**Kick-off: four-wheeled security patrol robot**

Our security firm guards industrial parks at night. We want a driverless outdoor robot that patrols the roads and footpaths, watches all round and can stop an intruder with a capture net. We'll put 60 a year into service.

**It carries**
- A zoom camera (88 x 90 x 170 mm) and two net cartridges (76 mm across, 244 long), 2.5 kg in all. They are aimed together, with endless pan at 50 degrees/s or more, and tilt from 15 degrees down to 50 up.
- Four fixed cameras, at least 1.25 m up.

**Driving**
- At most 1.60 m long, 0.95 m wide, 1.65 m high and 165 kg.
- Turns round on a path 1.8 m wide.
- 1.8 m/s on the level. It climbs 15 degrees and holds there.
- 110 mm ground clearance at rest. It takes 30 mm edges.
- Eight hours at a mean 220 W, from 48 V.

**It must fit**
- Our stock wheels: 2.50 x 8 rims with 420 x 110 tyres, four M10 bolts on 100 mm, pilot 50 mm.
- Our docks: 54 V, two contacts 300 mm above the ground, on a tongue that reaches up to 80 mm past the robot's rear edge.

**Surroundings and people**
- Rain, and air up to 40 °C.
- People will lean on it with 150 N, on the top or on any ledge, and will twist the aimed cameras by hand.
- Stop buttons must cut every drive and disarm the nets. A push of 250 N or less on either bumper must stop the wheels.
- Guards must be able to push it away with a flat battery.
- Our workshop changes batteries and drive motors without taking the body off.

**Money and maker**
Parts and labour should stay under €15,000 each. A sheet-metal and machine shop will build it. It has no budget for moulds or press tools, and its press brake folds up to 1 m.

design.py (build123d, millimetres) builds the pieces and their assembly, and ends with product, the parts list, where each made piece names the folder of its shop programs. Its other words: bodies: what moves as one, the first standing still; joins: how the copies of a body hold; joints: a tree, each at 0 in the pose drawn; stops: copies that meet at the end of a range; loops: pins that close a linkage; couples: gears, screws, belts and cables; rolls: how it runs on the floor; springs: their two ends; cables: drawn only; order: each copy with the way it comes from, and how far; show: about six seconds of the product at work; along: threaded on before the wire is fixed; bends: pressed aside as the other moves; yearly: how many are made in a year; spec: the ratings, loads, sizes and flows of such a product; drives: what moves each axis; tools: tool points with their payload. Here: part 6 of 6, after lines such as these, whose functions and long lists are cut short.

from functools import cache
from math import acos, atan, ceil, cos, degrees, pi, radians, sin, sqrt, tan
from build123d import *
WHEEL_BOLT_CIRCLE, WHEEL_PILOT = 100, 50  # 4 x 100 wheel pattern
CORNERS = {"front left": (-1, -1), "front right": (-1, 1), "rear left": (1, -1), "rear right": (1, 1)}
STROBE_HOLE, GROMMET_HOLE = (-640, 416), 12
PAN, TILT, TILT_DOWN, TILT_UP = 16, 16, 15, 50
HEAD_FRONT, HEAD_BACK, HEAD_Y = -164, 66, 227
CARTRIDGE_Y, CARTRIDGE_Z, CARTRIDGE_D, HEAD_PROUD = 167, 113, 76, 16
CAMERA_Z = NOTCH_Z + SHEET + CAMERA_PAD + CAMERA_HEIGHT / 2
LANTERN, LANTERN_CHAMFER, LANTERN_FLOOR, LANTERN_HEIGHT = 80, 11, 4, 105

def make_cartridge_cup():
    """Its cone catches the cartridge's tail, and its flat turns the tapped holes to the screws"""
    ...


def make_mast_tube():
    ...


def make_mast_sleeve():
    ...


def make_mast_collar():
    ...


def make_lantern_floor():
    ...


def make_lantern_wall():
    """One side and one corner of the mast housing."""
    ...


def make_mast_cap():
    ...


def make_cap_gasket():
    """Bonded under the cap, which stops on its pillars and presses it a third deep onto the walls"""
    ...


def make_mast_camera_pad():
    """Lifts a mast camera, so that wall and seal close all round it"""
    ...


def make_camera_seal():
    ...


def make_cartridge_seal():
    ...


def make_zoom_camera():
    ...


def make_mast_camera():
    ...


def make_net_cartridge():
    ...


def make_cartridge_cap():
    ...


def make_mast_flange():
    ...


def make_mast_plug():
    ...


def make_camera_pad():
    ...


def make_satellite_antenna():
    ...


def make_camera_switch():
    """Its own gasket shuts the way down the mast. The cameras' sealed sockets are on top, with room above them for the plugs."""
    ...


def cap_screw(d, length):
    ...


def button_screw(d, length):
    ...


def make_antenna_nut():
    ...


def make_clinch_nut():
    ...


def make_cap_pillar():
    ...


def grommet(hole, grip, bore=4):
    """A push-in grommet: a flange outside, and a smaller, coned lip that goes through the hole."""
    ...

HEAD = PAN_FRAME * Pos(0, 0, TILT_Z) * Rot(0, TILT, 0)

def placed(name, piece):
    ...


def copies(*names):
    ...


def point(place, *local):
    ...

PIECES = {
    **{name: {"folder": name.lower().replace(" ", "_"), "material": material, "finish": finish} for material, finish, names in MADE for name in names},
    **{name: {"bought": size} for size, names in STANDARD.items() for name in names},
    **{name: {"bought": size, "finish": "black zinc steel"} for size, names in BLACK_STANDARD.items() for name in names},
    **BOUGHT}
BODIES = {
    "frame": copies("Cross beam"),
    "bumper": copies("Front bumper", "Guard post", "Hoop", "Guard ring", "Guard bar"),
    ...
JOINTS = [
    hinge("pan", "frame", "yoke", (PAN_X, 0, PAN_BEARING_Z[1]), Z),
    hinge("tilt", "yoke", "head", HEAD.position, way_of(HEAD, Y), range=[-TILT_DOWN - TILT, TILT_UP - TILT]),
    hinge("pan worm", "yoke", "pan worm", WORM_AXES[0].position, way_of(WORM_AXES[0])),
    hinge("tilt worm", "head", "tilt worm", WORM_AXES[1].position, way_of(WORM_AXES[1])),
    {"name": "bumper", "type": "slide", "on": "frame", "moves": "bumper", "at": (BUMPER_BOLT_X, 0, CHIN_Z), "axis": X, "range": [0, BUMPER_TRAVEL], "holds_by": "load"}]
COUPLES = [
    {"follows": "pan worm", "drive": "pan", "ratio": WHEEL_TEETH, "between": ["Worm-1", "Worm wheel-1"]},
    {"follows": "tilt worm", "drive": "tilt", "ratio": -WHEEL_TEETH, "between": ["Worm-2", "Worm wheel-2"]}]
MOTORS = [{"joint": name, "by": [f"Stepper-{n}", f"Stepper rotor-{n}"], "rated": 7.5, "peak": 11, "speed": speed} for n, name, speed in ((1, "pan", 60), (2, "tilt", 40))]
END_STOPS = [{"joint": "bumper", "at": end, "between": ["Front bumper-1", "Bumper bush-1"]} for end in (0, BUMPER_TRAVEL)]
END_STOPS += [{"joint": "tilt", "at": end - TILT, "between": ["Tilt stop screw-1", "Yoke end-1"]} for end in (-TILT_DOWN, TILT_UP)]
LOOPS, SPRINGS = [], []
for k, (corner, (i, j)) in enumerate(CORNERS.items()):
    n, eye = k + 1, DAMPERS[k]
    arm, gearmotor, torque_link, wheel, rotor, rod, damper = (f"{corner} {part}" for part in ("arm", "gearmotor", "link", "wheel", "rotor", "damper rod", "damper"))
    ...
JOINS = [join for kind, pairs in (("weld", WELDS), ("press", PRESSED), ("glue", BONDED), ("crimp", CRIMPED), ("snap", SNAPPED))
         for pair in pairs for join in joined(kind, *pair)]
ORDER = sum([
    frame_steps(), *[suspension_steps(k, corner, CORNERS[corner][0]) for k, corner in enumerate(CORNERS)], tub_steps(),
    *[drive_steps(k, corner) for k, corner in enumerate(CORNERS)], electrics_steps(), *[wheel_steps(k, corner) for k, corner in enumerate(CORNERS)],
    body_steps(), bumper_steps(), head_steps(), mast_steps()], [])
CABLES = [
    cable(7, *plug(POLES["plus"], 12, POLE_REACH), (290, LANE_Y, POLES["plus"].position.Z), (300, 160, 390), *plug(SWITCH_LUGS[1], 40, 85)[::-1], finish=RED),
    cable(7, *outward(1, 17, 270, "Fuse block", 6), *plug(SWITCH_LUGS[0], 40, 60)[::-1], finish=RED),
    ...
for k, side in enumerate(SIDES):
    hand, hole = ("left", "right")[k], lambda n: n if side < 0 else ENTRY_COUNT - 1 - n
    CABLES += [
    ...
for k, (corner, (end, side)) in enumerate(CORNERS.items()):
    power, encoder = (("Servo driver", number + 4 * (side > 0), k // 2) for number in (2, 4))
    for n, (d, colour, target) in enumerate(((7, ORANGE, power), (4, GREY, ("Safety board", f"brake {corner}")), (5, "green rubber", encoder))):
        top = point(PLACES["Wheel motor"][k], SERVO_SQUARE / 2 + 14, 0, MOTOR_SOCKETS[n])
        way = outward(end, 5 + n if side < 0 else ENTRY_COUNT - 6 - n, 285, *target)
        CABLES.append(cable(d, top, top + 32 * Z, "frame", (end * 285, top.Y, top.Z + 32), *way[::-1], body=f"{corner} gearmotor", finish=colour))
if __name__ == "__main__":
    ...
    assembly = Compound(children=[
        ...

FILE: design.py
        *placed("Cartridge cup", make_cartridge_cup()),  # Cartridge cup
        *placed("Cartridge seal", make_cartridge_seal()),  # Cartridge seal
        *placed("Cover nut", make_clinch_nut()),  # Cover nut
        *placed("Cover screw", button_screw(4, 8)),  # Cover screw
        *placed("Camera pad", make_camera_pad()),  # Camera pad
        *placed("Zoom camera", make_zoom_camera()),  # Zoom camera
        *placed("Zoom screw", button_screw(5, 16)),  # Zoom screw
        *placed("Net cartridge", make_net_cartridge()),  # Net cartridge
        *placed("Cartridge cap", make_cartridge_cap()),  # Cartridge cap
        *placed("Cartridge screw", button_screw(5, 12)),  # Cartridge screw
        *placed("Mast flange", make_mast_flange()),  # Mast flange
        *placed("Mast screw", cap_screw(6, 20)),  # Mast screw
        *placed("Mast tube", make_mast_tube()),  # Mast tube
        *placed("Mast plug", make_mast_plug()),  # Mast plug
        *placed("Mast collar", make_mast_collar()),  # Mast collar
        *placed("Collar screw", cap_screw(5, 20)),  # Collar screw
        *placed("Mast sleeve", make_mast_sleeve()),  # Mast sleeve
        *placed("Lantern floor", make_lantern_floor()),  # Lantern floor
        *placed("Lantern wall", make_lantern_wall()),  # Lantern wall
        *placed("Mast camera pad", make_mast_camera_pad()),  # Mast camera pad
        *placed("Camera seal", make_camera_seal()),  # Camera seal
        *placed("Mast camera", make_mast_camera()),  # Mast camera
        *placed("Mast camera screw", cap_screw(5, 16)),  # Mast camera screw
        *placed("Camera switch", make_camera_switch()),  # Camera switch
        *placed("Switch screw", cap_screw(3, 6)),  # Switch screw
        *placed("Cap pillar", make_cap_pillar()),  # Cap pillar
        *placed("Pillar screw", button_screw(4, 10)),  # Pillar screw
        *placed("Mast cap", make_mast_cap()),  # Mast cap
        *placed("Cap gasket", make_cap_gasket()),  # Cap gasket
        *placed("Satellite antenna", make_satellite_antenna()),  # Satellite antenna
        *placed("Antenna nut", make_antenna_nut()),  # Antenna nut
        *placed("Antenna grommet", grommet(GROMMET_HOLE, LANTERN_FLOOR, 3)),  # Antenna grommet
    ])

WHEEL_JOINTS = [f"{corner} wheel" for corner in CORNERS]
product = {
    "name": "Wheeled security patrol robot",
    "yearly": 60,
    "pieces": PIECES,
    "bodies": BODIES,
    "joins": JOINS,
    "joints": JOINTS,
    "stops": END_STOPS,
    "loops": LOOPS,
    "couples": COUPLES,
    "springs": SPRINGS,
    "bends": [["Safety edge-2", "Front bumper-1"]],
    "drives": MOTORS,
    # The head's payload is its camera and cartridges, which are drawn.
    "tools": [{"on": "Zoom camera-1", "at": point(HEAD, HEAD_FRONT - HEAD_PROUD, 0, CAMERA_Z), "payload_kg": 0}],
    "rolls": {"along": [-1, 0, 0], "wheels": [list(pair) for pair in zip(WHEEL_JOINTS, copies("Tyre"))]},
    # Rails. A grey, blue or orange cable carries all the cores of its unit; the battery's power leads are single cores.
    #   48 V, 50 A (75 A peak): battery, main switch, fuse block (10 mm2 each way). The battery's BMS counts the charge, and reports it with
    #     current and temperature to the computer by CAN.
    #   54 V, 20 A from the dock: contacts, charge diode with its fuse, the battery's charge port. The diode keeps the bare contacts dead.
    #   48 V drives, 40 A fuse: contactor, then two dual servo drivers (4 mm2 each way), which draw 20 A each at most. The precharge relay lies across
    #     the contactor and fills their capacitors with 1.2 A at most; the contactor closes when they report 95% of the battery's voltage.
    #     Each motor takes 10 A, 30 A peak, by an orange cable with three 1.5 mm2 phases; the green cable is its encoder's, the grey one its brake's.
    #   24 V, 10 A converter, 8 A fuse, 6 A used: safety board, which reads the four sonars and fuses each branch:
    #     2 A: lamps (1 A) and strobes (0.25 A).
    #     2 A: the drivers' logic (0.4 A), three fans (0.25 A), the standby battery's charger (0.2 A) and both safety edges.
    #     1 A: the head's steady supply (0.6 A) for head board, home sensors and zoom camera, through one 2 A way of the slip ring.
    #     3 A: stop chain A, for the coils of the contactor (0.2 A) and all three relays, and the drivers' first safe-torque-off input. Behind it,
    #       2 A: two TMC2226 drivers (1.5 A a phase, cooled by the head board's planes), through two ways; the return has two as well.
    #       1 A: the arming relay, for the switched output of each cartridge, through one way. RS-485 takes two ways and Ethernet four.
    #     2 A: stop chain B, for the drivers' second safe-torque-off input and the brake relay, which lifts the four brakes (1.2 A).
    #   12 V, 10 A converter, 6 A used: computer (CAN to drivers and battery, RS-485 to both boards, lidar, speakers, microphone, satellite antenna)
    #     and router (radio antennas, and PoE to the mast's hub and its four cameras).
    #   5 V, 3 A converter: the computer's satellite receiver and inertial unit.
    # Each stop button opens both chains: it cuts all six drives, disarms the cartridges and lets the brakes close. Either chain alone takes the wheels'
    # torque away and closes the brakes. The board reads both chains and the contactor's mirror contact, and doesn't start again if one of them has stuck.
    # Each safety edge opens the drivers' wired limit input for its own direction: the wheels stop, and can only drive away from the contact.
    # While the release button is held, the standby battery lifts the four brakes through a 2 A fuse and a diode, for an hour in all:
    # also with a stop pressed, the main switch off or the main battery flat. The drives stay dead meanwhile.
    "cables": CABLES,
    "order": ORDER,
    "show": [
        {"light": True, "seconds": 0.5},
        {"move": {"roll": 600, "pan": -PAN, "tilt": -TILT}, "seconds": 1.5},
        {"move": {"roll": 750, "front left arm": 11}, "seconds": 0.4},
        {"move": {"roll": 900, "front left arm": 0, "rear left arm": 11}, "seconds": 0.4},
        {"move": {"roll": 1050, "rear left arm": 0}, "seconds": 0.4},
        {"move": {"pan": -110, "tilt": 33}, "seconds": 1.6},
        {"move": {"pan": 75, "tilt": -28}, "seconds": 3.1}],
    "spec": {"size": [1435, 856, 1466], "grams": 155000, "volts": 48, "watts": 220, "run_hours": 8, "mates": [["Wheel hub-1", f"PCD {WHEEL_BOLT_CIRCLE}"]]},
}
